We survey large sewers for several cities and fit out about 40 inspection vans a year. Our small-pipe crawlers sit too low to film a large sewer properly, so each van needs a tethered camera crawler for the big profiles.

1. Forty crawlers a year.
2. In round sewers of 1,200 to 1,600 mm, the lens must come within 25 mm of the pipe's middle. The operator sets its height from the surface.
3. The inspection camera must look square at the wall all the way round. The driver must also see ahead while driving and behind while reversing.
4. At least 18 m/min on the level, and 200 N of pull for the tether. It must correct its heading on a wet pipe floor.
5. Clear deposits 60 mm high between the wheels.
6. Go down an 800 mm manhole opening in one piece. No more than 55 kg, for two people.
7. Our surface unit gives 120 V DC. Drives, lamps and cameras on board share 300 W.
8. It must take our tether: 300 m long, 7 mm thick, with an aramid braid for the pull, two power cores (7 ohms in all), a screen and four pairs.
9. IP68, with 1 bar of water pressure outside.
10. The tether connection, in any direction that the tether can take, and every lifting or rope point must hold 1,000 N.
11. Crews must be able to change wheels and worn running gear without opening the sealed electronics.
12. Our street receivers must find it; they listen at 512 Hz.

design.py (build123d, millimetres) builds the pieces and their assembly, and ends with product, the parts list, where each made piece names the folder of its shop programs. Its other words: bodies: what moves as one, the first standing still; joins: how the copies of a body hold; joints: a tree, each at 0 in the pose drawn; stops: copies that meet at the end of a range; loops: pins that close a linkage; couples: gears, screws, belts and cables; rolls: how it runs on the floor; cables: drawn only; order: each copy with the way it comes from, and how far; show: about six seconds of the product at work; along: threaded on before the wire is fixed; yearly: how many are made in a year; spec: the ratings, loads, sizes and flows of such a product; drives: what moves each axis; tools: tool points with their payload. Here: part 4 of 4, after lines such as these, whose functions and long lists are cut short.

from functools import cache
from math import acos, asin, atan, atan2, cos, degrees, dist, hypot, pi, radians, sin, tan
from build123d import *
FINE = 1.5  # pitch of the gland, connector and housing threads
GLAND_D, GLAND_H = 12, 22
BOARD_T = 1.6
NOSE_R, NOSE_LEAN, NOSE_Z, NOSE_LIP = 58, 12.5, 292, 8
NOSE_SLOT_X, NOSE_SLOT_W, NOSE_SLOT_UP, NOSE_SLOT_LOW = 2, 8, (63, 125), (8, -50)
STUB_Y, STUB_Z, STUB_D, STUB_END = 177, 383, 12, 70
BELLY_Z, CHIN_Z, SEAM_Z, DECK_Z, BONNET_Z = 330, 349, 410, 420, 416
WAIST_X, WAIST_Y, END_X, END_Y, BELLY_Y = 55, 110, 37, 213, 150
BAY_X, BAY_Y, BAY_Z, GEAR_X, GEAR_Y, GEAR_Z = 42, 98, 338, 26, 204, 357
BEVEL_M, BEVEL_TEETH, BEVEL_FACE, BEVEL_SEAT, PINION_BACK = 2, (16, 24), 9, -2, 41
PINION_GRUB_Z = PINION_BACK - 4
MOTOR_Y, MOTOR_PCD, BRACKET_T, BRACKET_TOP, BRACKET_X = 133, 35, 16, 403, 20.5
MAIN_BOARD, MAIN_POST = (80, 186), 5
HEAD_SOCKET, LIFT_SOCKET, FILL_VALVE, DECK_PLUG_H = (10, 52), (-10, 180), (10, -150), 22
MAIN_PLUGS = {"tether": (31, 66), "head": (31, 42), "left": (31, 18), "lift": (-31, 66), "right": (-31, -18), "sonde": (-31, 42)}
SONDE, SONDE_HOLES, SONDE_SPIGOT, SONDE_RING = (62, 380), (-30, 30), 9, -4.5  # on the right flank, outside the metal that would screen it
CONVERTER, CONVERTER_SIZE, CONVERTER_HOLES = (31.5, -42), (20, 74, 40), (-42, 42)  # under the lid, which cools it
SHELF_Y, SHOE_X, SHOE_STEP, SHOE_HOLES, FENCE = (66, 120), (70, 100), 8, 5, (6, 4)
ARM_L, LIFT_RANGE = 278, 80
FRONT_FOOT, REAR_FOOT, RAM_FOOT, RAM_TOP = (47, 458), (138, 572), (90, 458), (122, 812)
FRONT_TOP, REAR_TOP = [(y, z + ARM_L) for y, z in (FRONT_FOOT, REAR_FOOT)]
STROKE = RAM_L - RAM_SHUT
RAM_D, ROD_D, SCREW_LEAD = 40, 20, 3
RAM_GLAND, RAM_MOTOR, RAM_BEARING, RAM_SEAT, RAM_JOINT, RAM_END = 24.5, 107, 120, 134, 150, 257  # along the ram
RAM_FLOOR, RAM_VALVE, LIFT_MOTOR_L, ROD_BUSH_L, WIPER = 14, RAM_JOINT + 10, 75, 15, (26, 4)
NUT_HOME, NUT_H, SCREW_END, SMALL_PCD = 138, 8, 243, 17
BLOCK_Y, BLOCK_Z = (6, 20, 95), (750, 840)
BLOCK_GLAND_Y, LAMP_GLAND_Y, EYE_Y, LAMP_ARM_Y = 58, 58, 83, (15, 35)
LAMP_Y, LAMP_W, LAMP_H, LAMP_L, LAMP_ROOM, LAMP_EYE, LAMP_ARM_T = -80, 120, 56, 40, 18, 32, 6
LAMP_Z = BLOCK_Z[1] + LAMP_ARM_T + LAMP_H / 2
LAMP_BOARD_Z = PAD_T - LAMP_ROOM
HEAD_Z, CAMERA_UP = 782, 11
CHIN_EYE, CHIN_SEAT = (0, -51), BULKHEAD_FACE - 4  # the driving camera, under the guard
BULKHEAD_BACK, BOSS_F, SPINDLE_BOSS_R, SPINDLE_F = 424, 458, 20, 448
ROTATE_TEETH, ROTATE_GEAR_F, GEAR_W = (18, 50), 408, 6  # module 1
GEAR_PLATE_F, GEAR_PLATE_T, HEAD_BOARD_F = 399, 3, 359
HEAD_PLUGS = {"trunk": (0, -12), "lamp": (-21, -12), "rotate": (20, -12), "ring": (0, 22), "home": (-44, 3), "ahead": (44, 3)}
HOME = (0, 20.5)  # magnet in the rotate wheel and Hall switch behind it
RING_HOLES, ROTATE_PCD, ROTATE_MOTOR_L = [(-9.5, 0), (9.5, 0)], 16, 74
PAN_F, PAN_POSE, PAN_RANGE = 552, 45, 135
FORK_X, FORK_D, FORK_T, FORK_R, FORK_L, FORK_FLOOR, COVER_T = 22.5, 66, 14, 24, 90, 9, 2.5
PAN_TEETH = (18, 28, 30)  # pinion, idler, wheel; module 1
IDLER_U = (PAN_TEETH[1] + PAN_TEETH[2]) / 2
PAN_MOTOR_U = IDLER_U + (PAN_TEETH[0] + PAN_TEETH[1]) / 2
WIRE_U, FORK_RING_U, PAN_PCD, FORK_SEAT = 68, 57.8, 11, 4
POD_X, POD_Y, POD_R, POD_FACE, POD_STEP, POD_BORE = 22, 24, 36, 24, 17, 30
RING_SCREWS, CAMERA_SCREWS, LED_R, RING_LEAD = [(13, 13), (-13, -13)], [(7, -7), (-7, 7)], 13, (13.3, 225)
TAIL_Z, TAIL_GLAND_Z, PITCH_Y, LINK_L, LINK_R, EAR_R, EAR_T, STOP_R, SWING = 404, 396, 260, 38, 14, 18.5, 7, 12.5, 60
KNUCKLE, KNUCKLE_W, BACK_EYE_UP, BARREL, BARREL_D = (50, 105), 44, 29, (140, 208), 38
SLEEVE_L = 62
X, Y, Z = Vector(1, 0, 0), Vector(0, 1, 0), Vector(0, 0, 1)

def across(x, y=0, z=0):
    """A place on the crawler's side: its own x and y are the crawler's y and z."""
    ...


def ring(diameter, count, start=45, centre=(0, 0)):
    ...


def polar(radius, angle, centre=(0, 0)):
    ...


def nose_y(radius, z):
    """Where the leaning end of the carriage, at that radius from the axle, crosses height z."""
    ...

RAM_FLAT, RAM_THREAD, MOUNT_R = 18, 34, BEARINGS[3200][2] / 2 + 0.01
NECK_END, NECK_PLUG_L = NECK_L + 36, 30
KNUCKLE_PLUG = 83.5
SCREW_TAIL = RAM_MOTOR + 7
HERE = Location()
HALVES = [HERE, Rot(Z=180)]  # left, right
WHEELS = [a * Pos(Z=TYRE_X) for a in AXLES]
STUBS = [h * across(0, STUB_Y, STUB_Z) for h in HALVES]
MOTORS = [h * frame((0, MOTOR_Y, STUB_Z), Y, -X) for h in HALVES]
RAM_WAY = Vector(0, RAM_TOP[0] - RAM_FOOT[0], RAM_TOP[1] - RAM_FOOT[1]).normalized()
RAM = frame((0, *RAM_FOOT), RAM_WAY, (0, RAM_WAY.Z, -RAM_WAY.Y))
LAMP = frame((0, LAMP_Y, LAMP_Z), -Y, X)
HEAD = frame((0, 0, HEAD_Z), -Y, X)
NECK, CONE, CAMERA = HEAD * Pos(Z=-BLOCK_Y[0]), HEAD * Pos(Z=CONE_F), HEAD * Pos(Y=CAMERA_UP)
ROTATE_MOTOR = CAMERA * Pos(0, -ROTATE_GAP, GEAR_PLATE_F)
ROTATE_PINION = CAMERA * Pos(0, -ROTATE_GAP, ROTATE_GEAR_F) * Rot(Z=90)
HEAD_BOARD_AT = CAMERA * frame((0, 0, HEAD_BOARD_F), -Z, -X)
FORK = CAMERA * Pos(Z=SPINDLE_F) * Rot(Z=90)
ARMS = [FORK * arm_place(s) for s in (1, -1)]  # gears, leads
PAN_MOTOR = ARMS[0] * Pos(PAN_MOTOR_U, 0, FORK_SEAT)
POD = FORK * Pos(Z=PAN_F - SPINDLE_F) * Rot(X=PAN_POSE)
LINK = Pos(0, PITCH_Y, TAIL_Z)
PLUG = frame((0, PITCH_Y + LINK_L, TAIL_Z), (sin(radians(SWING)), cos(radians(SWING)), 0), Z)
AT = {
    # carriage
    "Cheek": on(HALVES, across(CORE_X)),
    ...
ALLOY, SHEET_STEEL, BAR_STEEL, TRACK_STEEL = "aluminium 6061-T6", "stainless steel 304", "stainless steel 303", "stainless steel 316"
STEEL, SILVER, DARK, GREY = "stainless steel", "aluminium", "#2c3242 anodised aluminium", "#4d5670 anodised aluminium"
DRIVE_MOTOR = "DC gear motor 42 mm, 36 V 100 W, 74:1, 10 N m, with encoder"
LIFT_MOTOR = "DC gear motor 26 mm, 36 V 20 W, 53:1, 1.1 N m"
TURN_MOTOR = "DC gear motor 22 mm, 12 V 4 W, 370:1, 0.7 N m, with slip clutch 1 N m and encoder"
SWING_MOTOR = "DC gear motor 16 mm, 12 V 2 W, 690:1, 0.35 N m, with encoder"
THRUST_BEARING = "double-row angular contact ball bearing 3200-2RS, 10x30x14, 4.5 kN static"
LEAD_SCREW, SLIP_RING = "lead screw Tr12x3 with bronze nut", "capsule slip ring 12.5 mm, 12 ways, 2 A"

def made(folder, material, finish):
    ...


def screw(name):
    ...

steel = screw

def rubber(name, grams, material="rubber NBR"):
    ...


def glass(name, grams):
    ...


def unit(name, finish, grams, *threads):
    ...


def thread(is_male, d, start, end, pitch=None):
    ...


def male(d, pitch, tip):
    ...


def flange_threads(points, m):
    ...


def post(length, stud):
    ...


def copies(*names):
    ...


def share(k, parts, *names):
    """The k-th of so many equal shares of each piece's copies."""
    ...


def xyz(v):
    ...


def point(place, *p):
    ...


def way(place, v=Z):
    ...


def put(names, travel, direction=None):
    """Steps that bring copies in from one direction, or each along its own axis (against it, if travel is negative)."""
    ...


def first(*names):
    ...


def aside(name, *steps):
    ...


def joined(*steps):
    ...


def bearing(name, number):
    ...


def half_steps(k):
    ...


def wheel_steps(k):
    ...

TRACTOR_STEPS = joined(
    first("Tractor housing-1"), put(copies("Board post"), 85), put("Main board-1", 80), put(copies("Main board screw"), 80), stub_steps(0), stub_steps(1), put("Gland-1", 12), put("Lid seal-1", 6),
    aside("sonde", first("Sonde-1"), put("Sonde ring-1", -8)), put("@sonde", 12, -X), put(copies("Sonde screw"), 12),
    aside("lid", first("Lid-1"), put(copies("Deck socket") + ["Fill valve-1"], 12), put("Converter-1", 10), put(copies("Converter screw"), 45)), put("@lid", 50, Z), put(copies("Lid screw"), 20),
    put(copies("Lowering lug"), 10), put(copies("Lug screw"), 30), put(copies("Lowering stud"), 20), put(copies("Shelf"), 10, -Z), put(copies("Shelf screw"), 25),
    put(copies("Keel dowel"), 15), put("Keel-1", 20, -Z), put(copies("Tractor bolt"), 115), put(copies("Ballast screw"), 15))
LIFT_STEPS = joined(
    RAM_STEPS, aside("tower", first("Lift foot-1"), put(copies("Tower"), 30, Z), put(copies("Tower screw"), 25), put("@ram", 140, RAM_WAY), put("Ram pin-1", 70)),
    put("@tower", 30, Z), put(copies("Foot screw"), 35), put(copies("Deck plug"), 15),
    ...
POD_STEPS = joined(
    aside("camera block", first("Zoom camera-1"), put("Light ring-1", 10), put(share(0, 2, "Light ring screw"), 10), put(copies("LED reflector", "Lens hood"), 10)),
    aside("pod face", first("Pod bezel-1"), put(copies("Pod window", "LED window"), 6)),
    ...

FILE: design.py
HEAD_STEPS = joined(
    POD_STEPS, aside("gear plate", first("Gear plate-1"), put(["Rotate motor-1", "Rotate motor shaft-1"], -25), put(copies("Rotate motor screw"), 10), put("Rotate pinion-1", 16), put("Rotate set screw-1", 8),
                     put(["Slip ring-1", "Slip ring rotor-1"], -22), put(copies("Slip ring screw"), 10), put("Home switch-1", 10)),
    aside("rotate wheel", first("Rotate wheel-1"), put("Home magnet-1", -6)),
    # The spindle is pressed in with a tube behind the front bearing's inner ring; the rear bearing follows under a sleeve that bears on both its rings.
    aside("works", first("Bulkhead-1"), put("Driving camera-1", 32), put("Camera nut-1", 10), put(bearing("Spindle bearing", 1), -30), put("@fork", 60, -Y),
          put("Bearing spacer-1", -40), put(bearing("Spindle bearing", 2), -30), put(copies("Retaining washer"), 6), put(copies("Retaining screw"), 12),
          put("@rotate wheel", 22, Y), put(copies("Wheel set screw"), 8), put(copies("Gear post"), 10), put("@gear plate", 25, Y),
          put(copies("Head board post"), 12), put("Head board-1", 10), put(copies("Head board screw"), 10), put("Can ring-2", -95)),
    aside("can", first("Camera can-1"), put("Pressure indicator-1", 10), put("Indicator nut-1", 8)),
    aside("camera", first("Tail cone-1"), put("Can ring-1", 12), put("@can", 25, -Y), put(share(0, 2, "Can screw"), 12), put("@works", 125, -Y), put(share(1, 2, "Can screw"), 12)),
    aside("neck", first("Neck-1"), put("Neck ring-1", -10), put("Cone ring-1", 12), put("Neck socket-1", 14)), put("@neck", 18, -Y), put(copies("Neck screw"), 125), put("Neck plug-1", 14),
    put("@camera", 80, -Y), put(copies("Cone screw"), 25),
    aside("guard", first("Guard-1"), put("Scoop-1", 20), put(copies("Scoop screw"), 12), put(copies("Scoop nut"), 8)), put("@guard", 140, -Y), put(copies("Guard screw"), 12))
LAMP_STEPS = joined(
    aside("lamp face", first("Lamp bezel-1"), put(copies("Lamp pane"), -8)),
    aside("lamp", first("Lamp housing-1"), put("Gland-5", 12), put("Thermal pad-1", 22), put("Lamp board-1", 22), put(copies("Lamp board screw"), 25), put(copies("Reflector"), 20),
          put("Lamp gasket-1", 6), put("@lamp face", 6, -Y), put(copies("Bezel screw"), 16), put("Lamp arm-1", -10), put(copies("Lamp foot screw"), 20)), put("@lamp", 20, Z), put(copies("Lamp arm screw"), 20))
PLUG_STEPS = joined(
    put("Tail fork-1", 30, Y), put(copies("Tail screw"), 25), put("Cardan link-1", 40, Y), put(share(0, 2, "Joint screw"), 18), put(share(0, 2, "Stop pin"), 16),
    put("Plug fork-1", 45), put(share(1, 2, "Joint screw"), 18), put(share(1, 2, "Stop pin"), 16), put("Gland-6", 12), put("Knuckle ring-1", 38), put("Knuckle-1", 38),
    put("Knuckle plug-1", 12), put("Rear camera-1", 22), put("Tether socket-1", 16), put(copies("Socket screw"), 30),
    aside("plug", first("Plug barrel-1"), put("Anchor cone-1", -55), put("Barrel ring-1", -6), put("Tether plug-1", -15), put("Bend sleeve-1", 16)), put("@plug", 20, way(PLUG)))
ORDER = joined(TRACTOR_STEPS, half_steps(0), half_steps(1), put(copies("Stay screw"), 20), [{"put": [c], "in_place": "opened"} for c in copies("Drop chain")],
               [{"put": [f"Tension shoe-{k + 1}"], "path": [[0, 0, FENCE[1] + 1], way(h, X * 70)]} for k, h in enumerate(HALVES)], put(copies("Clamp knob"), 25),
               put(copies("Chain guard"), 45), put(copies("Chain guard screw"), 12),
               LIFT_STEPS, HEAD_STEPS, LAMP_STEPS, PLUG_STEPS, *[wheel_steps(k) for k in range(4)])

WHEEL_NAMES, SIDES = ["left rear wheel", "left front wheel", "right front wheel", "right rear wheel"], ["left", "right"]
BODIES = {
    "chassis": copies("Tractor housing"),
    **{name: share(k, 4, "Axle", "Tie key", "Wheel key", "Tie sprocket", "Axle bearing inner ring", "Seal sleeve", "Inner rim", "Outer rim", "Tyre", "Tyre valve", "Rim screw", "Wheel washer", "Wheel bolt")
       + [f"Short spacer-{k + 1}"] + (share(k // 2, 2, "Long spacer") if k % 2 else share(k // 2, 2, "Drop sprocket", "Sprocket pin") + copies("Short spacer")[k + 4:k + 6]) for k, name in enumerate(WHEEL_NAMES)},
    **{f"{side} stub": share(k, 2, "Stub shaft", "Stub key", "Sprocket key", "Bevel wheel", "Drive sprocket", "Sprocket set screw") + copies("Stub bearing inner ring")[k::2] for k, side in enumerate(SIDES)},
    **{f"{side} motor": share(k, 2, "Drive motor shaft", "Bevel pinion", "Pinion set screw", "Pinion bearing inner ring") for k, side in enumerate(SIDES)},
    "front arm": copies("Front arm", "Rubbing block", "Rubbing block screw") + share(0, 2, "Bush"),
    "rear arm": copies("Rear arm") + share(1, 2, "Bush"),
    "ram": copies("Ram can", "Ram tube", "Ram ring", "Rod ring", "Rod bush", "Rod wiper", "Nut buffer", "Lift sensor", "Motor mount", "Lift motor", "Lift motor screw", "Screw bearing outer ring")
    + ["Gland-2", "Fill valve-2"],
    "lift screw": copies("Lead screw", "Lift motor shaft", "Screw bearing inner ring", "Screw lock nut"),
    "rod": copies("Ram rod", "Lead nut"),
    "head": copies("Head block", "Head cheek", "Block screw", "Rope eye", "Rod spacer", "Lamp arm", "Lamp arm screw", "Lamp foot screw", "Lamp housing", "Thermal pad", "Lamp board", "Lamp board screw", "Reflector",
                   "Driving camera", "Camera nut", "Indicator nut", "Neck ring", "Neck socket", "Neck plug", "Home switch",
                   "Lamp gasket", "Lamp pane", "Lamp bezel", "Bezel screw", "Neck", "Neck screw", "Cone ring", "Tail cone", "Cone screw", "Camera can", "Can ring", "Can screw", "Pressure indicator",
                   "Bulkhead", "Spindle bearing outer ring", "Bearing spacer", "Retaining washer", "Retaining screw", "Gear plate", "Gear post",
                   "Head board post", "Rotate motor", "Rotate motor screw", "Slip ring", "Slip ring screw", "Head board", "Head board screw")
    + ["Ram pin-2"] + copies("Gland")[2:5] + [f"Pivot screw-{n}" for n in (3, 4, 7, 8)],
    "rotate motor": copies("Rotate motor shaft", "Rotate pinion", "Rotate set screw"),
    "fork": copies("Spindle", "Spindle bearing inner ring", "Rotate wheel", "Wheel set screw", "Slip ring rotor", "Fork arm", "Arm ring", "Arm gasket", "Arm cover", "Arm screw", "Cover screw",
                   "Pan motor", "Pan motor screw", "Idler pin", "Pan bearing outer ring", "Spindle ring", "Arm dowel", "Home magnet", "Guard disc", "Disc screw", "Guard", "Guard screw", "Scoop", "Scoop screw", "Scoop nut"),
    "pan motor": copies("Pan motor shaft", "Pan pinion"),
    "pan idler": copies("Pan idler"),
    "pod": copies("Pod", "Drive trunnion", "Lead trunnion", "Trunnion ring", "Pan bearing inner ring", "Pan wheel", "Light ring", "Zoom camera", "Light ring screw", "Pod gasket", "Pod window", "Pod bezel", "Pod screw",
                  "LED window", "LED reflector", "Lens hood", "Pan stop pin"),
    "cardan link": copies("Cardan link", "Joint screw", "Stop pin"),
    "plug": copies("Plug fork", "Knuckle", "Knuckle ring", "Knuckle plug", "Rear camera", "Tether socket", "Socket screw", "Tether plug", "Plug barrel", "Barrel ring", "Anchor cone", "Bend sleeve") + ["Gland-6"],
}


def pairs(these, those, how):
    return [[a, b, how] for a, b in zip(these, those)]


def twice(names):
    return [name for name in names for _ in range(2)]


# Bearings are sealed both sides, which their catalogue names don't say; the lip seals of axles and stubs face the water, with grease behind them
JOINS = joined(
    # TIG fillets; each half is welded with a mandrel through its axle bores
    pairs(copies("Stay"), twice(copies("Cheek")), "weld"),
    *[pairs(copies(a), copies(b), "weld") for a, b in (("Cross plate", "Cheek"), ("End plate", "Cheek"), ("Box plate", "Cross plate"), ("Box plate", "End plate"))],
    pairs(copies("Axle bearing outer ring"), [c for n in (1, 2) for c in (f"Inner flange-{n}", f"Outer flange-{n}", f"Hub-{n}", f"Hub-{n}")], "press"),
    pairs(copies("Axle bearing inner ring"), twice(copies("Axle")), "press"),
    pairs(copies("Axle seal"), ["Outer flange-1", "Hub-1", "Outer flange-2", "Hub-2"], "press"),
    pairs(copies("Inner seal"), ["Inner flange-1", "Hub-1", "Inner flange-2", "Hub-2"], "press"),
    pairs(copies("Box seal"), ["Inner flange-1", "Outer flange-1", "Inner flange-2", "Outer flange-2"], "press"),
    pairs(copies("Tyre valve"), copies("Tyre"), "glue"),
    pairs(copies("Sprocket pin"), ["Axle-1", "Axle-3"], "press"),
    pairs(copies("Keel dowel", "Bracket dowel"), ["Tractor housing-1"] * 6, "press"),
    pairs(copies("Stub bearing inner ring"), copies("Stub shaft") * 2, "press"),
    pairs(copies("Pinion bearing inner ring"), copies("Bevel pinion"), "press"),
    pairs(copies("Stub seal"), copies("Seal carrier"), "press"),
    pairs(copies("Bush"), ["Front arm-1"] * 4 + ["Rear arm-1"] * 4, "press"),
    pairs(twice(copies("Ram pin")), copies("Tower", "Head cheek"), "press"),
    pairs(copies("Rod bush", "Rod wiper"), ["Ram tube-1"] * 2, "press"),
    pairs(copies("Nut buffer", "Lift sensor", "Home magnet", "Anchor cone"), copies("Screw bearing outer ring", "Ram can", "Rotate wheel", "Plug barrel"), "glue"),
    pairs(copies("Reflector", "LED reflector"), ["Lamp board-1"] * 2 + ["Light ring-1"] * 4, "glue"),  # their own adhesive tape
    pairs(copies("Lamp pane", "Pod window", "LED window"), ["Lamp bezel-1"] * 2 + ["Pod bezel-1"] * 5, "glue"),
    pairs(copies("Arm dowel", "Pan stop pin"), ["Spindle-1"] * 4 + ["Pod-1"], "press"),
    pairs(copies("Spindle bearing outer ring", "Spindle bearing inner ring"), twice(copies("Bulkhead", "Spindle")), "press"),
    pairs(copies("Pan bearing outer ring", "Pan bearing inner ring"), copies("Fork arm", "Drive trunnion", "Lead trunnion"), "press"),
    pairs(copies("Drive trunnion", "Lead trunnion", "Pan wheel", "Idler pin"), ["Pod-1", "Pod-1", "Drive trunnion-1", "Fork arm-1"], "press"),
    pairs(copies("Slip ring rotor"), copies("Spindle"), "glue"),  # a bead of silicone, which lets it float
    pairs(copies("Stop pin"), ["Cardan link-1"] * 4, "press"))


def hinge(name, base, moves, at, axis, **more):
    return {"name": name, "type": "hinge", "on": base, "moves": moves, "at": xyz(at), "axis": xyz(axis), **more}


WHEEL_JOINTS = ["left wheels", "left front wheel", "right wheels", "right rear wheel"]

JOINTS = [
    *[hinge(joint, "chassis", body, w.position, X) for joint, body, w in zip(WHEEL_JOINTS, WHEEL_NAMES, WHEELS)],
    *[hinge(f"{side} stub", "chassis", f"{side} stub", s.position, X) for side, s in zip(SIDES, STUBS)],
    *[hinge(f"{side} motor", "chassis", f"{side} motor", m.position, Y) for side, m in zip(SIDES, MOTORS)],
    hinge("lift", "chassis", "front arm", (0, *FRONT_FOOT), X, range=[0, LIFT_RANGE]),
    hinge("head level", "front arm", "head", (0, *FRONT_TOP), X),
    hinge("rear arm", "chassis", "rear arm", (0, *REAR_FOOT), X),
    hinge("ram swing", "chassis", "ram", (0, *RAM_FOOT), X),
    {"name": "ram stroke", "type": "slide", "on": "ram", "moves": "rod", "at": point(RAM, 0, 0, RAM_END), "axis": xyz(RAM_WAY), "range": [-STROKE, 0]},
    hinge("lift screw", "ram", "lift screw", point(RAM, 0, 0, RAM_SEAT), RAM_WAY),
    hinge("rotate", "head", "fork", FORK.position, -Y),
    hinge("rotate motor", "head", "rotate motor", ROTATE_PINION.position, -Y),
    hinge("pan", "fork", "pod", POD.position, Z, range=[-PAN_RANGE - PAN_POSE, PAN_RANGE - PAN_POSE]),
    hinge("pan idler", "fork", "pan idler", AT["Pan idler"][0].position, Z),
    hinge("pan motor", "fork", "pan motor", PAN_MOTOR.position, Z),
    hinge("cable pitch", "chassis", "cardan link", LINK.position, X, range=[0, 90]),
    hinge("cable swing", "cardan link", "plug", PLUG.position, Z, range=[0, 2 * SWING]),
]
COUPLES = [
    *joined(*[[
        {"follows": WHEEL_JOINTS[2 * k + 1], "drive": f"{side} wheels", "between": [f"Tie sprocket-{2 * k + 2}", f"Tie sprocket-{2 * k + 1}"], "belt": f"Tie chain-{k + 1}"},
        {"follows": f"{side} stub", "drive": f"{side} wheels", "between": [f"Drive sprocket-{k + 1}", f"Drop sprocket-{k + 1}"], "belt": f"Drop chain-{k + 1}"},
        {"follows": f"{side} motor", "drive": f"{side} stub", "ratio": BEVEL_TEETH[1] / BEVEL_TEETH[0], "between": [f"Bevel pinion-{k + 1}", f"Bevel wheel-{k + 1}"]}] for k, side in enumerate(SIDES)]),
    {"follows": "lift screw", "drive": "ram stroke", "ratio": -360 / SCREW_LEAD, "between": ["Lead screw-1", "Lead nut-1"], "unit": True},
    {"follows": "rotate motor", "drive": "rotate", "ratio": -ROTATE_TEETH[1] / ROTATE_TEETH[0], "between": ["Rotate pinion-1", "Rotate wheel-1"]},
    {"follows": "pan idler", "drive": "pan", "ratio": -PAN_TEETH[2] / PAN_TEETH[1], "between": ["Pan idler-1", "Pan wheel-1"]},
    {"follows": "pan motor", "drive": "pan idler", "ratio": -PAN_TEETH[1] / PAN_TEETH[0], "between": ["Pan pinion-1", "Pan idler-1"]},
]


def run(body, place, *points):
    """Points of a cable on one body, each with its direction, given in a piece's own frame."""
    return [[body, point(place, *p), way(place, Vector(d).normalized())] for p, d in points]


def cable(d, *runs, finish="black rubber"):
    return {"d": d, "finish": finish, "through": joined(*runs)}


def spare_turn(radius, start, begin, end, centre=(0, 0)):
    """Points of one turn of spare lead about z, from an angle and from one height to another."""
    return [((*polar(radius, start + a, centre), begin + (end - begin) * a / 360), (*polar(2 * pi * radius, start + a + 90), end - begin)) for a in range(0, 361, 90)]


def main_plug(name, toward=-1):
    return (*MAIN_PLUGS[name], BAY_Z + MAIN_POST + BOARD_T + 9), Z * toward


def head_plug(name, toward=-1):
    return run("head", HEAD_BOARD_AT, *[((*HEAD_PLUGS[name], BOARD_T + z), Z * toward) for z in (6, 14)[::toward]])


def through_neck(x, toward):
    return run("head", NECK, *[((x, 0, z), Z * toward) for z in (-32, NECK_END - 10)[::toward]])


def deck_socket(at, toward):
    """From below, into a socket in the lid or out of it."""
    return (*at, DECK_Z - 8), Z * toward


YELLOW, CABLE_ROOF = "#c9a63c plastic", SEAM_Z - 2
GRIP = [((330, 462, 525), (0.62, 0.1, 0.78)), ((385, 470, 595), (0.55, 0.04, 0.83)), ((423, 470, 668), (0.37, 0, 0.93))]
ROOM_Z, CONVERTER_END = FORK_FLOOR + 4, CONVERTER[1] + CONVERTER_SIZE[1] / 2
POD_WIRES = run("fork", FORK, ((0, 0, GEAR_PLATE_F + 18 - SPINDLE_F), Z), ((0, 0, PAN_F - SPINDLE_F - WIRE_U - 6), Z))

# Supply: the control unit at the reel gives a fixed 120 V DC, free of earth. At full load the tether (7 ohms at 300 m) carries 3.3 A and leaves 97 V at the plug.
# The converter is isolated, so the crawler's ground follows the tether's screen and not its return core. The tether has two power cores, a screen and four pairs.
# The stop button opens the feed. The main board brakes all drives when the data link drops, and the wheels when its inclinometer sees a snagged tether lift the nose.
#   120 V 3.3 A  tether, through the converter's input fuse of 5 A
#   36 V 8 A     converter, current-limited, to main board J1 and fuse F1 10 A: three motor bridges and the 12 V converter
#   12 V 3 A     main board U1: head board (J5), sonde (J6), rear camera (back through J1)
#   3.3 V 0.1 A  a regulator on each of the two boards: controller, RS-485, encoders, inclinometers, home switch, pressure sensor
#   left and right drive motor with encoder    main board U5, U6 (5 A, limited to 3.6 A) at J2, J3, woken by the controller; their own leads
#   lift motor and lift sensor                 main board U7 (limited to 0.85 A) at J4; lift lead through deck plug 2 and gland 2. The ram's tilt against the tractor's is the lift's angle, so it stops short of its ends
#   head board                                 head lead through deck plug 1, gland 3 and the neck plug. In the deck plug 12 V takes ways 1 to 3, ground 4 to 6, and the three pairs 7 to 12
#   rotate motor with encoder, home switch     head board U4 (0.39 A) at J3, and J5; their own leads
#   pan motor with encoder                     head board U5 (0.11 A) at J4; slip ring and pan lead; homed against its stop
#   zoom camera                                head board J4, with a serial line for zoom, focus and iris; slip ring and pod lead; video returns on a pair of the head lead and the tether
#   light ring                                 head board U6 and Q3 (constant 0.67 A) at J4; slip ring and pod lead
#   lamp                                       head board J2, its eyes dimmed by Q1 and Q2; lamp lead through the neck plug and glands 4 and 5
#   driving camera                             head board J6; its own lead; video returns on a second pair
#   rear camera                                video straight to the tether's socket
CABLES = [
    cable(7, run("plug", PLUG, ((0, 0, BARREL[0] + 11), Z), ((0, 0, BARREL[1] + SLEEVE_L), Z)), run("plug", HERE, ((290, 455, 470), (0.6, 0.15, 0.78)), *GRIP, ((490, 470, 886), (0.28, 0, 0.96))), finish=YELLOW),
    cable(13, run("plug", HERE, *GRIP), finish=STEEL),
    cable(4, run("plug", HERE, ((408, 470, 630), (-0.2, 0, -1)), ((368, 455, 480), (-0.3, -0.1, -1))),
          run("chassis", HERE, ((272, 410, 258), (-0.55, -0.3, -0.78)), ((150, 366, 162), (-0.9, -0.3, -0.2)), ((NOSE_SLOT_X, nose_y(NOSE_R, 215), 215), (-0.1, -0.9, 0.4))), finish=STEEL),
    cable(6, run("head", HERE, ((0, EYE_Y, BLOCK_Z[1] + 20), (0.9, 0.1, 0.4)), ((54, 92, 884), (0.75, 0.2, 0.63)), ((250, 170, 1170), (0.47, 0.2, 0.86))), finish=YELLOW),
    # socket to main board, through the cardan joint; rear camera to socket
    cable(5, run("plug", PLUG, ((0, 0, KNUCKLE[1] - 6), -Z), ((0, 0, 14), -Z)), run("cardan link", LINK, ((0, LINK_L - 14, 0), -Y), ((0, 14, 0), -Y)),
          run("chassis", HERE, ((0, END_Y + GLAND_H, TAIL_GLAND_Z), -Y), ((0, GEAR_Y, TAIL_GLAND_Z), -Y), ((1, 150, CABLE_ROOF), -Y), ((3, 115, CABLE_ROOF), -Y), ((24, 80, 402), (0.5, -0.6, -0.6)),
              ((*MAIN_PLUGS["tether"], 372), -Z), main_plug("tether"))),
    cable(2, run("plug", PLUG, ((BACK_EYE_UP, 0, KNUCKLE[1] - 17), -Z), ((BACK_EYE_UP - 6, 0, KNUCKLE_PLUG - 1.5), -X), ((13, 0, KNUCKLE_PLUG), (-1, 0, 0.2)),
                 ((7.8, 0, KNUCKLE_PLUG + 2.2), (-1, 0, 1)), ((5.5, 0, KNUCKLE[1] - 6), Z))),
    # the power cores branch off to the converter, whose output joins the plug at J1; each lead to the lid has slack, to be plugged before the lid goes on
    cable(3, run("chassis", HERE, ((24, 80, 402), (0.5, -0.6, -0.2))), run("chassis", across(0), *spare_turn(10, 90, 34, 38, (52, 392))), run("chassis", HERE, ((34, CONVERTER_END, 400), -Y))),
    cable(3.5, run("chassis", HERE, ((38, CONVERTER_END, 388), Y)), run("chassis", across(0), *spare_turn(11, 270, 35.5, 39.5, (26, 386))),
          run("chassis", HERE, ((38, 46, 375), Y), ((33, 62, BAY_Z + MAIN_POST + BOARD_T + 9), -Z))),
    # drive motors, sonde, and lift motor, whose lead has a loop for the ram's swing
    *[cable(4, run("chassis", half, ((15, MAIN_PLUGS["left"][1], STUB_Z), X), ((*MAIN_PLUGS["left"], STUB_Z - 16), -Z), main_plug("left"))) for half in HALVES],
    cable(3, run("chassis", HERE, ((8 - WAIST_X, *SONDE), X), ((-39, *SONDE), X), ((-33, 48, 372), (0.2, -0.6, -0.8)), main_plug("sonde"))),
    cable(4, run("ram", RAM, ((0, 0, RAM_MOTOR - LIFT_MOTOR_L), -Z), ((12, 0, RAM_GLAND), X), ((RAM_FLAT + GLAND_H, 0, RAM_GLAND), X)),
          run("chassis", HERE, ((-4, 174, 526), (0, 1, 0.2)), ((-8, 198, 502), (0, -0.2, -1)), ((*LIFT_SOCKET, DECK_Z + DECK_PLUG_H), -Z))),
    cable(1.5, run("ram", RAM, ((-4, 0, RAM_FLOOR + 4), Z), ((8, 0, RAM_GLAND - 1), X))),
    cable(4, run("chassis", HERE, deck_socket(LIFT_SOCKET, -1), ((-11, 168, 400), -Y),
              ((-12, 147, CABLE_ROOF - 1.5), -Y), ((-13, 128, CABLE_ROOF - 1), -Y), ((-15, 108, CABLE_ROOF - 2), -Y), ((-27, 48, 403), -Y), ((-27, 35, 390), -Z), ((-27, 48, 377), Y), main_plug("lift"))),
    # head lead: up inside the front arm, through the head block and the neck
    cable(5, run("chassis", HERE, main_plug("head", 1)), run("chassis", across(0), *spare_turn(15, 0, 30, 22, (27, 378))), run("chassis", HERE, deck_socket(HEAD_SOCKET, 1))),
    cable(5, run("chassis", HERE, ((*HEAD_SOCKET, DECK_Z + DECK_PLUG_H), Z)),
          run("front arm", HERE, ((10, 32, 500), Z), ((8, 28, 600), Z), ((4, 32, 672), Z)),
          run("head", HERE, ((0, BLOCK_GLAND_Y, BLOCK_Z[0] - GLAND_H), Z), ((0, BLOCK_GLAND_Y, HEAD_Z - 19), Z)), through_neck(3, 1)),
    # from the neck plug to the head board, with a spare turn, to be plugged before the camera slides on
    *[cable(d, run("head", NECK, ((x, 0, NECK_END + 3 + NECK_PLUG_L), Z), *spare_turn(22, start, NECK_END + 100, NECK_END + 160)), head_plug(name))
      for d, x, start, name in ((5, -2.6, 270, "trunk"), (4, 2.6, 0, "lamp"))],
    # lamp lead
    cable(4, through_neck(-3, -1), run("head", HERE, ((0, LAMP_GLAND_Y, HEAD_Z + 19), Z), ((0, LAMP_GLAND_Y, BLOCK_Z[1] + GLAND_H), Z), ((0, LAMP_GLAND_Y - 16, LAMP_Z + 4), -Y)),
          run("head", LAMP, ((0, 0, -LAMP_L - GLAND_H), Z), ((0, 0, LAMP_BOARD_Z + BOARD_T), Z))),
    # driving camera, home switch, rotate motor and the slip ring's fixed side
    cable(3, run("head", HEAD, ((*CHIN_EYE, BULKHEAD_BACK - 5), -Z), ((-22, -42, 385), (-0.5, 0.3, -1)), ((-36, -28, 345), -Z), ((-42, -5, 330), Y)), head_plug("ahead")),
    cable(3, run("head", CAMERA, ((*HOME, GEAR_PLATE_F - 10), -Z), ((22, 8, 378), X), ((54, -7, 364), -Z), ((54, -7, 350), -Z), ((49, -2, 336), (-1, 1, 0))), head_plug("home")),
    cable(3, run("head", ROTATE_MOTOR, ((0, 0, -ROTATE_MOTOR_L), -Z), ((-10, 11, -ROTATE_MOTOR_L - 14), (-1, 1, 0))), head_plug("rotate")),
    cable(3, run("head", CAMERA, ((0, 0, GEAR_PLATE_F - 20), -Z), ((0, 0, HEAD_BOARD_F - 16), -Z), ((0, 11, HEAD_BOARD_F - 27), Y)), head_plug("ring")),
    # the slip ring's turning side: through the spindle and the lead arm to the pan motor, and through the hollow trunnion to the camera and its light ring
    cable(1.8, POD_WIRES, run("fork", ARMS[1], ((WIRE_U, 0, 6 - FORK_X), Z), ((WIRE_U, 0, ROOM_Z - 8), Z), (((WIRE_U + PAN_MOTOR_U) / 2, 0, ROOM_Z), -X), ((PAN_MOTOR_U, 0, ROOM_Z - 8), -Z), ((PAN_MOTOR_U, 0, -3), -Z))),
    cable(1.8, POD_WIRES[:1], run("fork", FORK, ((0, 2, PAN_F - SPINDLE_F - WIRE_U - 6), Z)),
          run("fork", ARMS[1], ((WIRE_U, -2.2, 6 - FORK_X), Z), ((WIRE_U, -2.2, ROOM_Z - 6), Z), ((WIRE_U - 6, -2.6, ROOM_Z), -X), ((IDLER_U, -2, ROOM_Z), -X), ((6, 0, ROOM_Z), -X), ((0, 0, ROOM_Z - 6), -Z)),
          run("pod", POD, ((-11, 0, 0), X))),
    *[cable(1.2, run("pod", POD, ((*polar(11, a), -4), (-1, -1, 1)), ((*polar(RING_LEAD[0], a), 4), Z), ((*polar(RING_LEAD[0], a), POD_STEP), Z))) for a in (RING_LEAD[1] - 8, RING_LEAD[1] + 8)],
]
product = {
    "name": "Sewer inspection crawler with large-profile carriage",
    "yearly": 40,
    "pieces": {
        "Cheek": made("cheek", SHEET_STEEL, STEEL),
        "End plate": made("end_plate", SHEET_STEEL, STEEL),
        "Cross plate": made("cross_plate", SHEET_STEEL, STEEL),
        "Box plate": made("box_plate", SHEET_STEEL, STEEL),
        "Keel": made("keel", ALLOY, "#6b5644 anodised aluminium"),
        "Stay": made("stay", SHEET_STEEL, STEEL),
        "Stay screw": screw("ISO4762 M6x16"),
        "Keel bolt": screw("ISO4762 M8x16"),
        "Keel screw": screw("ISO7380 M6x16"),
        "Ballast screw": screw("ISO4762 M8x10"),
        "Tractor bolt": screw("ISO4762 M8x60"),
        "Keel dowel": screw("ISO2338 6x20"),
        "Hub": made("hub", ALLOY, SILVER),
        "Inner flange": made("inner_flange", ALLOY, SILVER),
        "Outer flange": made("outer_flange", ALLOY, SILVER),
        "Hub screw": screw("ISO10642 M5x16"),
        "Flange screw": screw("ISO4762 M5x16"),
        "Axle bearing inner ring": {"bought": "BEARING 6004", "material": "stainless steel 420"},
        "Axle bearing outer ring": {"bought": "BEARING 6004", "material": "stainless steel 420"},
        "Axle seal": rubber("shaft seal 25x42x7 NBR", 12),
        "Inner seal": rubber("shaft seal 25x42x7 NBR", 12),
        "Box seal": rubber("shaft seal 25x42x7 NBR", 12),
        "Axle": made("axle", BAR_STEEL, STEEL),
        "Tie key": steel("parallel key DIN 6885 A 6x6x14 A4"),
        "Wheel key": steel("parallel key DIN 6885 A 6x6x20 A4"),
        "Tie sprocket": made("tie_sprocket", BAR_STEEL, STEEL),
        "Drop sprocket": made("drop_sprocket", BAR_STEEL, STEEL),
        "Sprocket pin": screw("ISO2338 6x32"),
        "Long spacer": made("long_spacer", BAR_STEEL, STEEL),
        "Short spacer": made("short_spacer", TRACK_STEEL, STEEL),
        "Seal sleeve": made("seal_sleeve", TRACK_STEEL, STEEL),
        "Inner rim": made("inner_rim", ALLOY, SILVER),
        "Outer rim": made("outer_rim", ALLOY, SILVER),
        "Tyre": rubber("block-tread tyre 3.00-4 (260 x 85) with inner tube", 900, "rubber NR"),
        "Tyre valve": rubber("bent valve stem TR87 of the inner tube, with cap", 9, "rubber NR"),
        "Rim screw": screw("ISO4762 M6x16"),
        "Wheel washer": made("wheel_washer", BAR_STEEL, STEEL),
        "Wheel bolt": screw("ISO4762 M8x20"),
        "Tie chain": unit("zinc-flake coated steel roller chain 06B-1 with sintered bushes, 1.9 kN working load, 110 links", "blackened steel", 430),
        "Idler post": made("idler_post", BAR_STEEL, STEEL),
        "Idler roller": made("idler_roller", "acetal (POM)", "black plastic"),
        "Idler washer": screw("ISO7089 M8"),
        "Idler screw": screw("ISO4762 M8x20"),
        "Drop chain": unit("zinc-flake coated steel roller chain 06B-1 with sintered bushes, 1.9 kN working load, 78 links", "blackened steel", 305),
        "Shelf": made("shelf", ALLOY, SILVER),
        "Shelf screw": screw("ISO4762 M5x20"),
        "Tension shoe": made("tension_shoe", "acetal (POM)", "light grey plastic"),
        "Clamp knob": made("clamp_knob", BAR_STEEL, "blackened steel"),
        "Chain guard": made("chain_guard", "aluminium 5052-H32", DARK),
        "Chain guard screw": screw("ISO7380 M5x8"),
        "Tractor housing": made("tractor_housing", ALLOY, DARK),
        "Lid": made("lid", ALLOY, DARK),
        "Lid seal": rubber("O-ring cord 2 mm NBR, spliced to a ring", 4),
        "Lid screw": screw("ISO7380 M4x10"),
        "Fill valve": unit("nitrogen fill valve M8 with sealing washer", "stainless steel", 8, male(8, 1.25, -6)),
        "Sonde": unit("potted locating transmitter 512 Hz with grooved spigot, 12 V 0.5 W", "black plastic", 35),
        "Sonde ring": {"bought": "ORING 6.5x1.5", "material": "rubber NBR"},
        "Sonde screw": screw("ISO4762 M3x8"),
        "Converter": unit("potted isolated DC/DC converter, 72 to 144 V in, 36 V 300 W out, with input fuse 5 A", "aluminium", 170),
        "Converter screw": screw("ISO4762 M3x8"),
        "Deck socket": unit("12-way sealed miniature socket with O-ring M12x1.5, keyed, 2 A a way", "stainless steel", 10, male(GLAND_D, FINE, -8), thread(True, 10, (0, 0, 3), (0, 0, 11), 1)),
        "Deck plug": unit("12-way sealed miniature plug with coupling nut, keyed, 2 A a way", "black plastic", 8, thread(False, 10, (0, 0, 0), (0, 0, 8.5), 1)),
        "Seal carrier": made("seal_carrier", ALLOY, DARK),
        "Bearing cap": made("bearing_cap", ALLOY, DARK),
        "Carrier ring": {"bought": "ORING 33x2", "material": "rubber NBR"},
        "Carrier screw": screw("ISO4762 M4x12"),
        "Stub bearing inner ring": {"bought": "BEARING 6001"},
        "Stub bearing outer ring": {"bought": "BEARING 6001"},
        "Stub ring": {"bought": "ORING 12x2", "material": "rubber NBR"},
        "Stub seal": rubber("shaft seal 12x22x6 NBR", 4),
        "Stub shaft": made("stub_shaft", TRACK_STEEL, STEEL),
        "Stub key": {"bought": "parallel key DIN 6885 A 4x4x25", "material": "steel C45", "finish": "steel"},
        "Sprocket key": steel("parallel key DIN 6885 A 4x4x20 A4"),
        "Bevel wheel": unit("case-hardened steel bevel gear, module 2, 24 teeth, bore 12, greased", "steel", 115),
        "Bevel pinion": unit("case-hardened steel bevel gear, module 2, 16 teeth, bore 10, hub ground to 17 k6, greased", "steel", 48, thread(False, 3, (0, -8.5, PINION_GRUB_Z), (0, -5, PINION_GRUB_Z))),
        "Pinion set screw": screw("ISO4026 M3x3"),
        "Pinion bearing inner ring": {"bought": "BEARING 6803"},
        "Pinion bearing outer ring": {"bought": "BEARING 6803"},
        "Drive sprocket": made("drive_sprocket", BAR_STEEL, STEEL),
        "Sprocket set screw": screw("ISO4026 M4x8"),
        "Drive motor": unit(DRIVE_MOTOR, "black paint", 740, *flange_threads(ring(MOTOR_PCD, 4), 4)),
        "Drive motor shaft": unit(DRIVE_MOTOR, "steel", 25),
        "Motor bracket": made("motor_bracket", ALLOY, SILVER),
        "Drive motor screw": screw("ISO7380 M4x22"),
        "Bracket screw": screw("ISO4762 M5x55"),
        "Bracket dowel": screw("ISO2338 5x50"),
        "Main board": made("main_board", "FR4", "green plastic"),
        "Board post": post(MAIN_POST, 4),
        "Main board screw": screw("ISO4762 M3x5"),
        "Lowering lug": made("lowering_lug", ALLOY, DARK),
        "Lug screw": screw("ISO4762 M5x20"),
        "Lowering stud": made("lowering_stud", BAR_STEEL, "blackened steel"),
        "Gland": {"bought": "GLAND M12", "finish": "black plastic"},
        "Lift foot": made("lift_foot", ALLOY, DARK),
        "Foot screw": screw("ISO4762 M5x30"),
        "Tower": made("tower", ALLOY, DARK),
        "Tower screw": screw("ISO10642 M5x20"),
        "Front arm": made("front_arm", "aluminium 5052-H32", DARK),
        "Rear arm": made("rear_arm", "aluminium 5052-H32", DARK),
        "Rubbing block": made("rubbing_block", "acetal (POM)", "black plastic"),
        "Rubbing block screw": screw("ISO7380 M4x12"),
        "Bush": {"bought": "flanged polymer bush 10x12x5", "material": "acetal (POM)", "finish": "dark grey plastic", "grams": 0.5},
        "Pivot screw": made("pivot_screw", BAR_STEEL, STEEL),
        "Ram can": made("ram_can", ALLOY, DARK),
        "Ram tube": made("ram_tube", ALLOY, DARK),
        "Ram ring": {"bought": "ORING 32x2", "material": "rubber NBR"},
        "Rod ring": {"bought": "ORING 20x2", "material": "rubber NBR"},
        "Rod bush": {"bought": "polymer plain bush 20x23x15", "material": "acetal (POM)", "finish": "dark grey plastic", "grams": 2},
        "Rod wiper": rubber("metal-cased rod wiper 20x26x4/6 NBR", 3),
        "Nut buffer": rubber("buffer ring 19x23x4, 90 Shore A", 1),
        "Lift sensor": unit("potted inclinometer 22 x 4 with PWM output, 3.3 V 0.02 W", "black plastic", 3),
        "Motor mount": made("motor_mount", ALLOY, SILVER),
        "Lift motor": unit(LIFT_MOTOR, "black paint", 210, *flange_threads(ring(SMALL_PCD, 3, 0), 2.5)),
        "Lift motor shaft": unit(LIFT_MOTOR, "steel", 5),
        "Lift motor screw": screw("ISO4762 M2.5x8"),
        "Screw bearing inner ring": unit(THRUST_BEARING, "steel", 17),
        "Screw bearing outer ring": unit(THRUST_BEARING, "steel", 34),
        "Lead screw": unit(LEAD_SCREW, "steel", 90, thread(True, 10, (0, 0, SCREW_TAIL), (0, 0, RAM_BEARING), 0.75)),
        "Screw lock nut": screw("ISO4035 M10x0.75"),
        "Lead nut": unit(LEAD_SCREW, "bronze", 30, thread(True, 16, (0, 0, NUT_H), (0, 0, NUT_H + 12), 1)),
        "Ram rod": made("ram_rod", TRACK_STEEL, STEEL),
        "Rod spacer": made("rod_spacer", "acetal (POM)", "black plastic"),
        "Ram pin": screw("ISO2338 10x60"),
        "Head cheek": made("head_cheek", ALLOY, DARK),
        "Head block": made("head_block", ALLOY, DARK),
        "Block screw": screw("ISO7380 M6x20"),
        "Rope eye": unit("eye bolt DIN 580 M8 A4", "stainless steel", 55, male(8, 1.25, -13)),
        "Lamp arm": made("lamp_arm", ALLOY, DARK),
        "Lamp arm screw": screw("ISO7380 M6x16"),
        "Lamp foot screw": screw("ISO7380 M5x16"),
        "Lamp housing": made("lamp_housing", ALLOY, DARK),
        "Thermal pad": {"bought": "thermal pad 0.5 mm, 3 W/mK, die-cut", "material": "silicone", "finish": "light grey plastic", "grams": 4},
        "Lamp board": made("lamp_board", "FR4", "white plastic"),
        "Lamp board screw": screw("ISO4762 M3x6"),
        "Reflector": unit("LED reflector 34 x 15 with adhesive tape", "chrome", 3),
        "Lamp gasket": made("lamp_gasket", "rubber NBR", "black rubber"),
        "Lamp pane": glass("toughened glass disc 38 x 3", 8.5),
        "Lamp bezel": made("lamp_bezel", ALLOY, DARK),
        "Bezel screw": screw("ISO7380 M3x12"),
        "Neck": made("neck", ALLOY, DARK),
        "Neck screw": screw("ISO4762 M5x16"),
        "Neck ring": {"bought": "ORING 27x2", "material": "rubber NBR"},
        "Neck socket": unit("12-way panel socket with O-ring M20x1.5, keyed, 5 A", "brass", 28, male(20, FINE, -10), thread(True, 16, (0, 0, 3), (0, 0, 13), 1)),
        "Neck plug": unit("12-way plug with coupling nut, keyed, 5 A", "black plastic", 18, thread(False, 16, (0, 0, 0), (0, 0, 10.5), 1)),
        "Cone ring": {"bought": "ORING 41x2", "material": "rubber NBR"},
        "Tail cone": made("tail_cone", ALLOY, GREY),
        "Cone screw": screw("ISO10642 M5x20"),
        "Camera can": made("camera_can", ALLOY, GREY),
        "Can ring": {"bought": "ORING 119x2", "material": "rubber NBR"},
        "Can screw": screw("ISO10642 M4x8"),
        "Pressure indicator": unit("fill valve with pressure indicator and O-ring M12x1.5", "black plastic", 9, male(GLAND_D, FINE, -8)),
        "Indicator nut": unit("lock nut for glands M12x1.5", "brass", 2, thread(False, GLAND_D, (0, 0, 0), (0, 0, 3), FINE)),
        "Bulkhead": made("bulkhead", ALLOY, DARK),
        "Driving camera": unit("sealed wide-angle HD camera with LED ring and O-ring M12x1.5, 12 V 3 W", "black plastic", 22, thread(True, GLAND_D, (0, 0, -12), (0, 0, BULKHEAD_BACK - CHIN_SEAT - 5), FINE)),
        "Camera nut": unit("lock nut for glands M12x1.5", "brass", 2, thread(False, GLAND_D, (0, 0, 0), (0, 0, 3), FINE)),
        "Guard disc": made("guard_disc", ALLOY, DARK),
        "Disc screw": screw("ISO10642 M4x20"),
        "Guard": made("guard", SHEET_STEEL, "#4d5670 paint"),
        "Guard screw": screw("ISO7380 M4x8"),
        "Scoop": made("scoop", "PA12", "#20263a plastic"),
        "Scoop screw": screw("ISO7380 M3x10"),
        "Scoop nut": screw("ISO10511 M3"),
        "Spindle bearing inner ring": {"bought": "BEARING 6805"},
        "Spindle bearing outer ring": {"bought": "BEARING 6805"},
        "Bearing spacer": made("bearing_spacer", ALLOY, SILVER),
        "Retaining washer": steel("large washer ISO 7093 M4 A4"),
        "Retaining screw": screw("ISO7380 M4x8"),
        "Spindle": made("spindle", ALLOY, SILVER),
        "Spindle ring": {"bought": "ORING 26x2", "material": "rubber NBR"},
        "Rotate wheel": made("rotate_wheel", "brass C360", "brass"),
        "Wheel set screw": screw("ISO4026 M4x4"),
        "Home magnet": {"bought": "MAGNET 4x2"},
        "Home switch": unit("screw-in Hall switch M4, 3.3 V 0.02 W", "stainless steel", 3, male(4, 0.7, -7)),
        "Rotate pinion": made("rotate_pinion", BAR_STEEL, STEEL),
        "Rotate set screw": screw("ISO4026 M3x5"),
        "Gear plate": made("gear_plate", "aluminium 5052-H32", SILVER),
        "Gear post": post(BULKHEAD_BACK - GEAR_PLATE_F - GEAR_PLATE_T, 6),
        "Head board post": post(GEAR_PLATE_F - HEAD_BOARD_F, 8),
        "Rotate motor": unit(TURN_MOTOR, "black paint", 120, *flange_threads(ring(ROTATE_PCD, 2, 0), 2)),
        "Rotate motor shaft": unit(TURN_MOTOR, "steel", 3),
        "Rotate motor screw": screw("ISO4762 M2x6"),
        "Slip ring": unit(SLIP_RING, "black plastic", 10),
        "Slip ring rotor": unit(SLIP_RING, "black plastic", 3),
        "Slip ring screw": screw("ISO4762 M2x5"),
        "Head board": made("head_board", "FR4", "green plastic"),
        "Head board screw": screw("ISO4762 M3x6"),
        "Fork arm": made("fork_arm", ALLOY, SILVER),
        "Arm dowel": screw("ISO2338 3x8"),
        "Arm ring": {"bought": "ORING 31x1.5", "material": "rubber NBR"},
        "Arm gasket": made("arm_gasket", "rubber NBR", "black rubber"),
        "Arm cover": made("arm_cover", SHEET_STEEL, STEEL),
        "Arm screw": screw("ISO4762 M3x16"),
        "Cover screw": screw("ISO7380 M3x8"),
        "Pan motor": unit(SWING_MOTOR, "black paint", 45, *flange_threads(ring(PAN_PCD, 2, 90), 2)),
        "Pan motor shaft": unit(SWING_MOTOR, "steel", 1),
        "Pan motor screw": screw("ISO4762 M2x6"),
        "Pan pinion": made("pan_pinion", "brass C360", "brass"),
        "Pan idler": made("pan_idler", "phosphor bronze", "bronze"),
        "Pan wheel": made("pan_wheel", "brass C360", "brass"),
        "Idler pin": screw("ISO2338 4x10"),
        "Drive trunnion": made("drive_trunnion", BAR_STEEL, STEEL),
        "Lead trunnion": made("lead_trunnion", BAR_STEEL, STEEL),

        "Trunnion ring": {"bought": "ORING 7.5x1.5", "material": "rubber NBR"},
        "Pan bearing inner ring": {"bought": "BEARING 6800"},
        "Pan bearing outer ring": {"bought": "BEARING 6800"},
        "Pod": made("pod", ALLOY, DARK),
        "Pan stop pin": screw("ISO2338 3x8"),
        "Light ring": made("light_ring", "FR4", "white plastic"),
        "Zoom camera": unit("HD zoom camera module 25 x 45 with serial control, 12 V 2 W", "black plastic", 38, *[thread(False, 2, (*p, 0), (*p, -6)) for p in CAMERA_SCREWS]),
        "Light ring screw": screw("ISO4762 M2x6"),
        "LED reflector": unit("LED reflector 9 x 6 with adhesive tape", "chrome", 0.2),
        "Lens hood": made("lens_hood", "acetal (POM)", "black plastic"),
        "Pod gasket": made("pod_gasket", "rubber NBR", "black rubber"),
        "Pod window": glass("coated sapphire window 13 x 2", 1),
        "LED window": glass("toughened glass disc 10 x 2", 0.4),
        "Pod bezel": made("pod_bezel", ALLOY, DARK),
        "Pod screw": screw("ISO7380 M2.5x10"),
        "Tail fork": made("tail_fork", TRACK_STEEL, STEEL),
        "Tail screw": screw("ISO4762 M5x20"),
        "Cardan link": made("cardan_link", "phosphor bronze", "bronze"),
        "Joint screw": made("joint_screw", BAR_STEEL, STEEL),
        "Stop pin": screw("ISO2338 6x12"),
        "Plug fork": made("plug_fork", "phosphor bronze", "bronze"),
        "Knuckle": made("knuckle", ALLOY, DARK),
        "Knuckle ring": {"bought": "ORING 22x1.5", "material": "rubber NBR"},
        "Knuckle plug": unit("screw plug M8 with O-ring", "stainless steel", 5, male(8, 1.25, -8)),
        "Rear camera": unit("sealed rear camera with three LEDs and O-ring M16x1.5, 12 V 1.5 W", "brass", 30, male(16, FINE, -17)),
        "Tether socket": unit("12-way underwater flange socket with O-ring, 300 V 6 A", "brass", 110, thread(True, 24, (0, 0, 12), (0, 0, 26), FINE)),
        "Socket screw": screw("ISO4762 M3x10"),
        "Tether plug": unit("12-way underwater plug with coupling nut, 300 V 6 A", "black plastic", 90, thread(False, 24, (0, 0, 0), (0, 0, 14.5), FINE), thread(True, 30, (0, 0, 23), (0, 0, 34), FINE)),
        "Plug barrel": made("plug_barrel", "phosphor bronze", "#c08556 bronze"),
        "Barrel ring": {"bought": "ORING 30x1.5", "material": "rubber NBR"},
        "Anchor cone": made("anchor_cone", BAR_STEEL, STEEL),
        "Bend sleeve": unit("cable gland with bend sleeve M16x1.5", "grey plastic", 20, male(16, FINE, -12)),
    },
    "bodies": BODIES,
    "joins": JOINS,
    "joints": JOINTS,
    "loops": [{"between": ["rear arm", "head"], "at": [0, *REAR_TOP], "axis": [1, 0, 0]}, {"between": ["rod", "head"], "at": [0, *RAM_TOP], "axis": [1, 0, 0]}],
    "couples": COUPLES,
    "stops": [*[{"joint": "cable pitch", "at": a, "between": ["Stop pin-1", "Tail fork-1"]} for a in (0, 90)],
              *[{"joint": "cable swing", "at": a, "between": ["Stop pin-3", "Plug fork-1"]} for a in (0, 2 * SWING)],
              *[{"joint": "pan", "at": a - PAN_POSE, "between": ["Pan stop pin-1", "Fork arm-2"]} for a in (-PAN_RANGE, PAN_RANGE)]],
    "drives": [
        # 10 N m x 24/16 x 30/18 at 88%; 62 rpm at the gearbox gives 20 m/min
        *[{"joint": f"{side} wheels", "by": share(k, 2, "Drive motor", "Drive motor shaft"), "rated": 22, "peak": 26, "speed": 148} for k, side in enumerate(SIDES)],
        # 1.1 N m on the self-locking Tr12 x 3 pushes 800 N, on a lever that grows from 25 mm upright to 82 with the arms down.
        # That is 20 to 66 N m, everywhere 2.4 times the weight's torque or more; the rating is that at 32 degrees
        {"joint": "lift", "by": ["Lift motor-1", "Lift motor shaft-1"], "rated": 45, "peak": 65, "speed": 6},
        {"joint": "rotate", "by": ["Rotate motor-1", "Rotate motor shaft-1"], "rated": 1.7, "peak": 2.4, "speed": 40},
        {"joint": "pan", "by": ["Pan motor-1", "Pan motor shaft-1"], "rated": 0.5, "peak": 0.7, "speed": 40}],
    "tools": [{"on": "Pod-1", "at": point(POD, 0, 0, POD_FACE), "payload_kg": 0.3}],
    "rolls": {"along": [0, -1, 0], "wheels": [[joint, f"Tyre-{k + 1}"] for k, joint in enumerate(WHEEL_JOINTS)]},
    "cables": CABLES,
    "order": ORDER,
    "show": [{"move": {"lift": 70, "pan": -PAN_POSE}, "seconds": 1.2}, {"light": True, "seconds": 0.3}, {"move": {"roll": 450}, "seconds": 1.6},
             {"move": {"lift": 0}, "seconds": 1.4}, {"move": {"pan": -90 - PAN_POSE}, "seconds": 0.7}, {"move": {"rotate": 360}, "seconds": 1.6}, {"move": {"pan": 0}, "seconds": 0.8}],
    "spec": {"grams": 50000, "volts": 120, "watts": 300, "ip": 68,
             "loads": [{"on": "Plug fork-1", "newtons": 1000, "way": way(PLUG)}, {"on": "Lowering stud-1", "newtons": 1000, "way": [0, 0, 1]},
                       {"on": "Rope eye-1", "newtons": 1000, "way": [0, 0, 1]}, {"in": "Camera can-1", "bar": 1}]},
}
